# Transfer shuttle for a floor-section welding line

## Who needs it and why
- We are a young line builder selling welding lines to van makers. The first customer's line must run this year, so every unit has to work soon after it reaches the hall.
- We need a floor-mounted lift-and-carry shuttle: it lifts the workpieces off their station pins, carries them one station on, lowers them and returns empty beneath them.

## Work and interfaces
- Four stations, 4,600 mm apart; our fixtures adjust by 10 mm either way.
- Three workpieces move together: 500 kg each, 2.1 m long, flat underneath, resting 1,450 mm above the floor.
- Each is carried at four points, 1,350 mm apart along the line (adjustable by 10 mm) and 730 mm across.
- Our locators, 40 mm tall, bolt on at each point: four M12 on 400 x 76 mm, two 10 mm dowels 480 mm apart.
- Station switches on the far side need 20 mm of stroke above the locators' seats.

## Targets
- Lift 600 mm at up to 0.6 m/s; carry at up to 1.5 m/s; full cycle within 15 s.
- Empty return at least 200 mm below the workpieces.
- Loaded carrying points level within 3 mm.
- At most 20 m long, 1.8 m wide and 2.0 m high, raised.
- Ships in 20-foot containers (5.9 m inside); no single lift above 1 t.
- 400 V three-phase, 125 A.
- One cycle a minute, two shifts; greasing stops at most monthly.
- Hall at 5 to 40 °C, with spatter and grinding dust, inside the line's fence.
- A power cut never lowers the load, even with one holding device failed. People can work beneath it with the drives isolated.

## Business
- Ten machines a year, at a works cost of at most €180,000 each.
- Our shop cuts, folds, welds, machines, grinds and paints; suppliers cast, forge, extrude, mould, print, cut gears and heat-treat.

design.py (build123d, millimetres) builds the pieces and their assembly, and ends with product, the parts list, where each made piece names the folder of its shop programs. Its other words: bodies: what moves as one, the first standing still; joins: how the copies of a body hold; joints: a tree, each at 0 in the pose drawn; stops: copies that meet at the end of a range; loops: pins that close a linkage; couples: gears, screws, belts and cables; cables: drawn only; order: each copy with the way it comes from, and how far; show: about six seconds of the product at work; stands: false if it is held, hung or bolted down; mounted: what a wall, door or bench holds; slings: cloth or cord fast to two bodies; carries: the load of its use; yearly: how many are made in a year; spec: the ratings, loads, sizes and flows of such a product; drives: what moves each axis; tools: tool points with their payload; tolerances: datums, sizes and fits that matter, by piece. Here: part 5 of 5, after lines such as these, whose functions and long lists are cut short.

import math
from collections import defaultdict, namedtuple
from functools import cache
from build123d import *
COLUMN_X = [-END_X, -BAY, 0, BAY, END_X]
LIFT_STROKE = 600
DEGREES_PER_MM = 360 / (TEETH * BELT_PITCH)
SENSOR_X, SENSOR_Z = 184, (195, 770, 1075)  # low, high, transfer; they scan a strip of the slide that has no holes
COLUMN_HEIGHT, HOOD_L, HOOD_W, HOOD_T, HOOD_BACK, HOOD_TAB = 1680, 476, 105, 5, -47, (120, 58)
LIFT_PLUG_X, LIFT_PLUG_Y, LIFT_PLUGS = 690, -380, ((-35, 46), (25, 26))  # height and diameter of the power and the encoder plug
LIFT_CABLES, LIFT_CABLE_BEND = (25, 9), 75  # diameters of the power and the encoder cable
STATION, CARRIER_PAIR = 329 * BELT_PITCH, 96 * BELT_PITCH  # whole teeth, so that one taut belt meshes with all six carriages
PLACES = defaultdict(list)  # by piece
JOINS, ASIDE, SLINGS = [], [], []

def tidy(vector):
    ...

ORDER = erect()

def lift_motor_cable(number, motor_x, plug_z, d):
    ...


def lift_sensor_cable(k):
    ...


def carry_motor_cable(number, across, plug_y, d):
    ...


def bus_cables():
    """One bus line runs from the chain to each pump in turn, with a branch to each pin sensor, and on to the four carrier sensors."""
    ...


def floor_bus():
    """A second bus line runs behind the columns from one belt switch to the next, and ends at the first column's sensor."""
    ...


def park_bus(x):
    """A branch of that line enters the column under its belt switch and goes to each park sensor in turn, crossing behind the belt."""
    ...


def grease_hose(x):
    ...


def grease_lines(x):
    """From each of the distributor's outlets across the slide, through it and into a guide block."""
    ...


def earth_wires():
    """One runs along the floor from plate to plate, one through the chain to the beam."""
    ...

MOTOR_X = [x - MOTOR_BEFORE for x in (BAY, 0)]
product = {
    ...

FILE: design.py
    "couples": [
        {"follows": "line shaft", "drive": "lift", "ratio": -DEGREES_PER_MM, "between": ["Lift pulley-3", "Belt clamp-3"], "belt": "Lift belt-3"},
        {"follows": "cross shaft", "drive": "carry", "ratio": DEGREES_PER_MM, "between": ["Carry pulley-1", "Carriage-6"], "belt": "Carry belt-1"},
        *[{"follows": f"lift idler {n}", "drive": "line shaft", "between": [f"Lift idler-{n}", f"Lift pulley-{n}"], "belt": f"Lift belt-{n}"} for n in range(1, len(COLUMN_X) + 1)],
        *[{"follows": f"carry idler {n}", "drive": "cross shaft", "between": [f"Carry idler-{n}", f"Carry pulley-{n}"], "belt": f"Carry belt-{n}"} for n in (1, 2)],
    ],
    "slings": SLINGS,  # the bellows fold, but the buffers stop the beam before they are taut
    # Carry: 36 Nm x 7.2 x 0.95 on a pitch radius of 71.3. Its inverter gives 1.5 times that
    # Lift: the inverters are limited to the torque that the force-cooled motors give without pause, which guards the belts; so its peak is its rating
    # Both lift gearmotors turn the one line shaft and give the rating together; only the first is named
    "drives": [
        {"joint": "lift", "by": ["Lift gearmotor-1", "Lift gear output-1"], "rated": 70000, "peak": 70000, "speed": 600, "brake": True},
        {"joint": "carry", "by": ["Carry gearmotor-1", "Carry gear output-1"], "rated": 3400, "peak": 5100, "speed": 1500, "brake": True},
    ],
    # Three workpieces of 500 kg, each on four pads
    "tools": [{"on": f"Carrier pad-{k + 1}", "at": tidy(place.position), "payload_kg": 125} for k, place in enumerate(PLACES["Carrier pad"])],
    # The cabinet stands apart and is left out; every line ends at the connector box on the chain post. The floor ducts belong to the site and are left out too.
    # 400 V three-phase, 125 A, from the cabinet's isolator, with a fuse before each inverter (63, 63 and 20 A) and a braking resistor on it:
    #   lift motors, 48 A each (rated and peak), inverters 1 and 2 sharing torque: 25 mm cables 4G16 + brake and fan pairs, M40 sockets 1 and 3; thermistors in the encoder cables
    #   carry motor, 11 A (17 A peak), inverter 3: 15 mm cable 4G2.5 + brake and thermistor pairs, socket 10, through the chain
    # 24 V DC, 20 A, from the cabinet's power supply, with a breaker for each branch:
    #   three spring-applied brakes, 5, 5 and 2 A, on the inverters' safe brake outputs, in the motor cables; both lift brakes close together whenever the lift stands, and in a power cut in mid-stroke the second falls 0.3 s after the first
    #   two lift motor fans, 0.8 A each, on the lift inverters' relay outputs, in the motor cables; they run whenever the lift is enabled, at standstill too
    #   three safe encoders, on the inverters' safety modules, which give position and speed to the safety controller: 9 mm cables, sockets 2, 4 and 9
    #   lift sensors low, high and transfer, on the safety controller's inputs: 4.5 mm cables, sockets 5 to 7
    #   five grease pumps, 0.8 A each, four carrier sensors and eight pin sensors, on the safety controller's bus: 7 mm hybrid cable, socket 8, through the chain
    #   five belt switches, sixteen park sensors and the first column's sensor, on the same bus: 7 mm hybrid cable, socket 11; a slack belt, a slide that lags or any lock pin that is not parked stops the lift
    #   the stop button on the box, two channels to the safety controller, which stops the inverters, drops the brakes and removes torque
    # Earth: each motor by its cable's core; the post by the box's stud; each column's floor plate and the beam by 16 mm2 wires from that stud
    # The line shaft, slides and carriers run open: the machine works only inside the welding line's fence, whose gates are in the stop circuit
    "cables": [
        *[lift_motor_cable(2 * k + n, x, LIFT_PLUGS[n][0], d) for k, x in enumerate(MOTOR_X) for n, d in enumerate(LIFT_CABLES)],
        *[lift_sensor_cable(k) for k in range(len(SENSOR_Z))],
        carry_motor_cable(9, 64, 25, 15),
        carry_motor_cable(8, 44, -25, 9),
        *bus_cables(),
        *floor_bus(),
        *earth_wires(),
        *[hose for x in COLUMN_X for hose in (grease_hose(x), *grease_lines(x))],
        *[cable for x in COLUMN_X for cable in park_bus(x)],
    ],
    "order": ORDER,
    # At the trial assembly these pairs are lined up and bolted, their dowel holes are reamed through both pieces, and each pair is kept together from then on
    "tolerances": {"together": [["Slide", "Yoke arm"], ["Drive cheek", "Gear mount"]]},
    "show": [{"move": {"carry": -STATION}, "seconds": 2}, {"move": {"lift": LIFT_STROKE}, "seconds": 1.2}, {"move": {"carry": 0}, "seconds": 2}, {"move": {"lift": 0}, "seconds": 1.2}],
    "carries": [{"on": [f"Carrier pad-{k + 1}" for k in range(len(PLACES["Carrier pad"]))], "newtons": 14700}],
    "stands": False,  # the plates are anchored and grouted; the anchors belong to the floor and are left out
    "mounted": [*[f"Floor plate-{k + 1}" for k in range(len(COLUMN_X))], "Motor plate-1", "Motor plate-2", "Post foot-1"],
    "spec": {"size": [17790, None, COLUMN_HEIGHT], "grams": 6000000, "volts": 400, "watts": 52700},
}
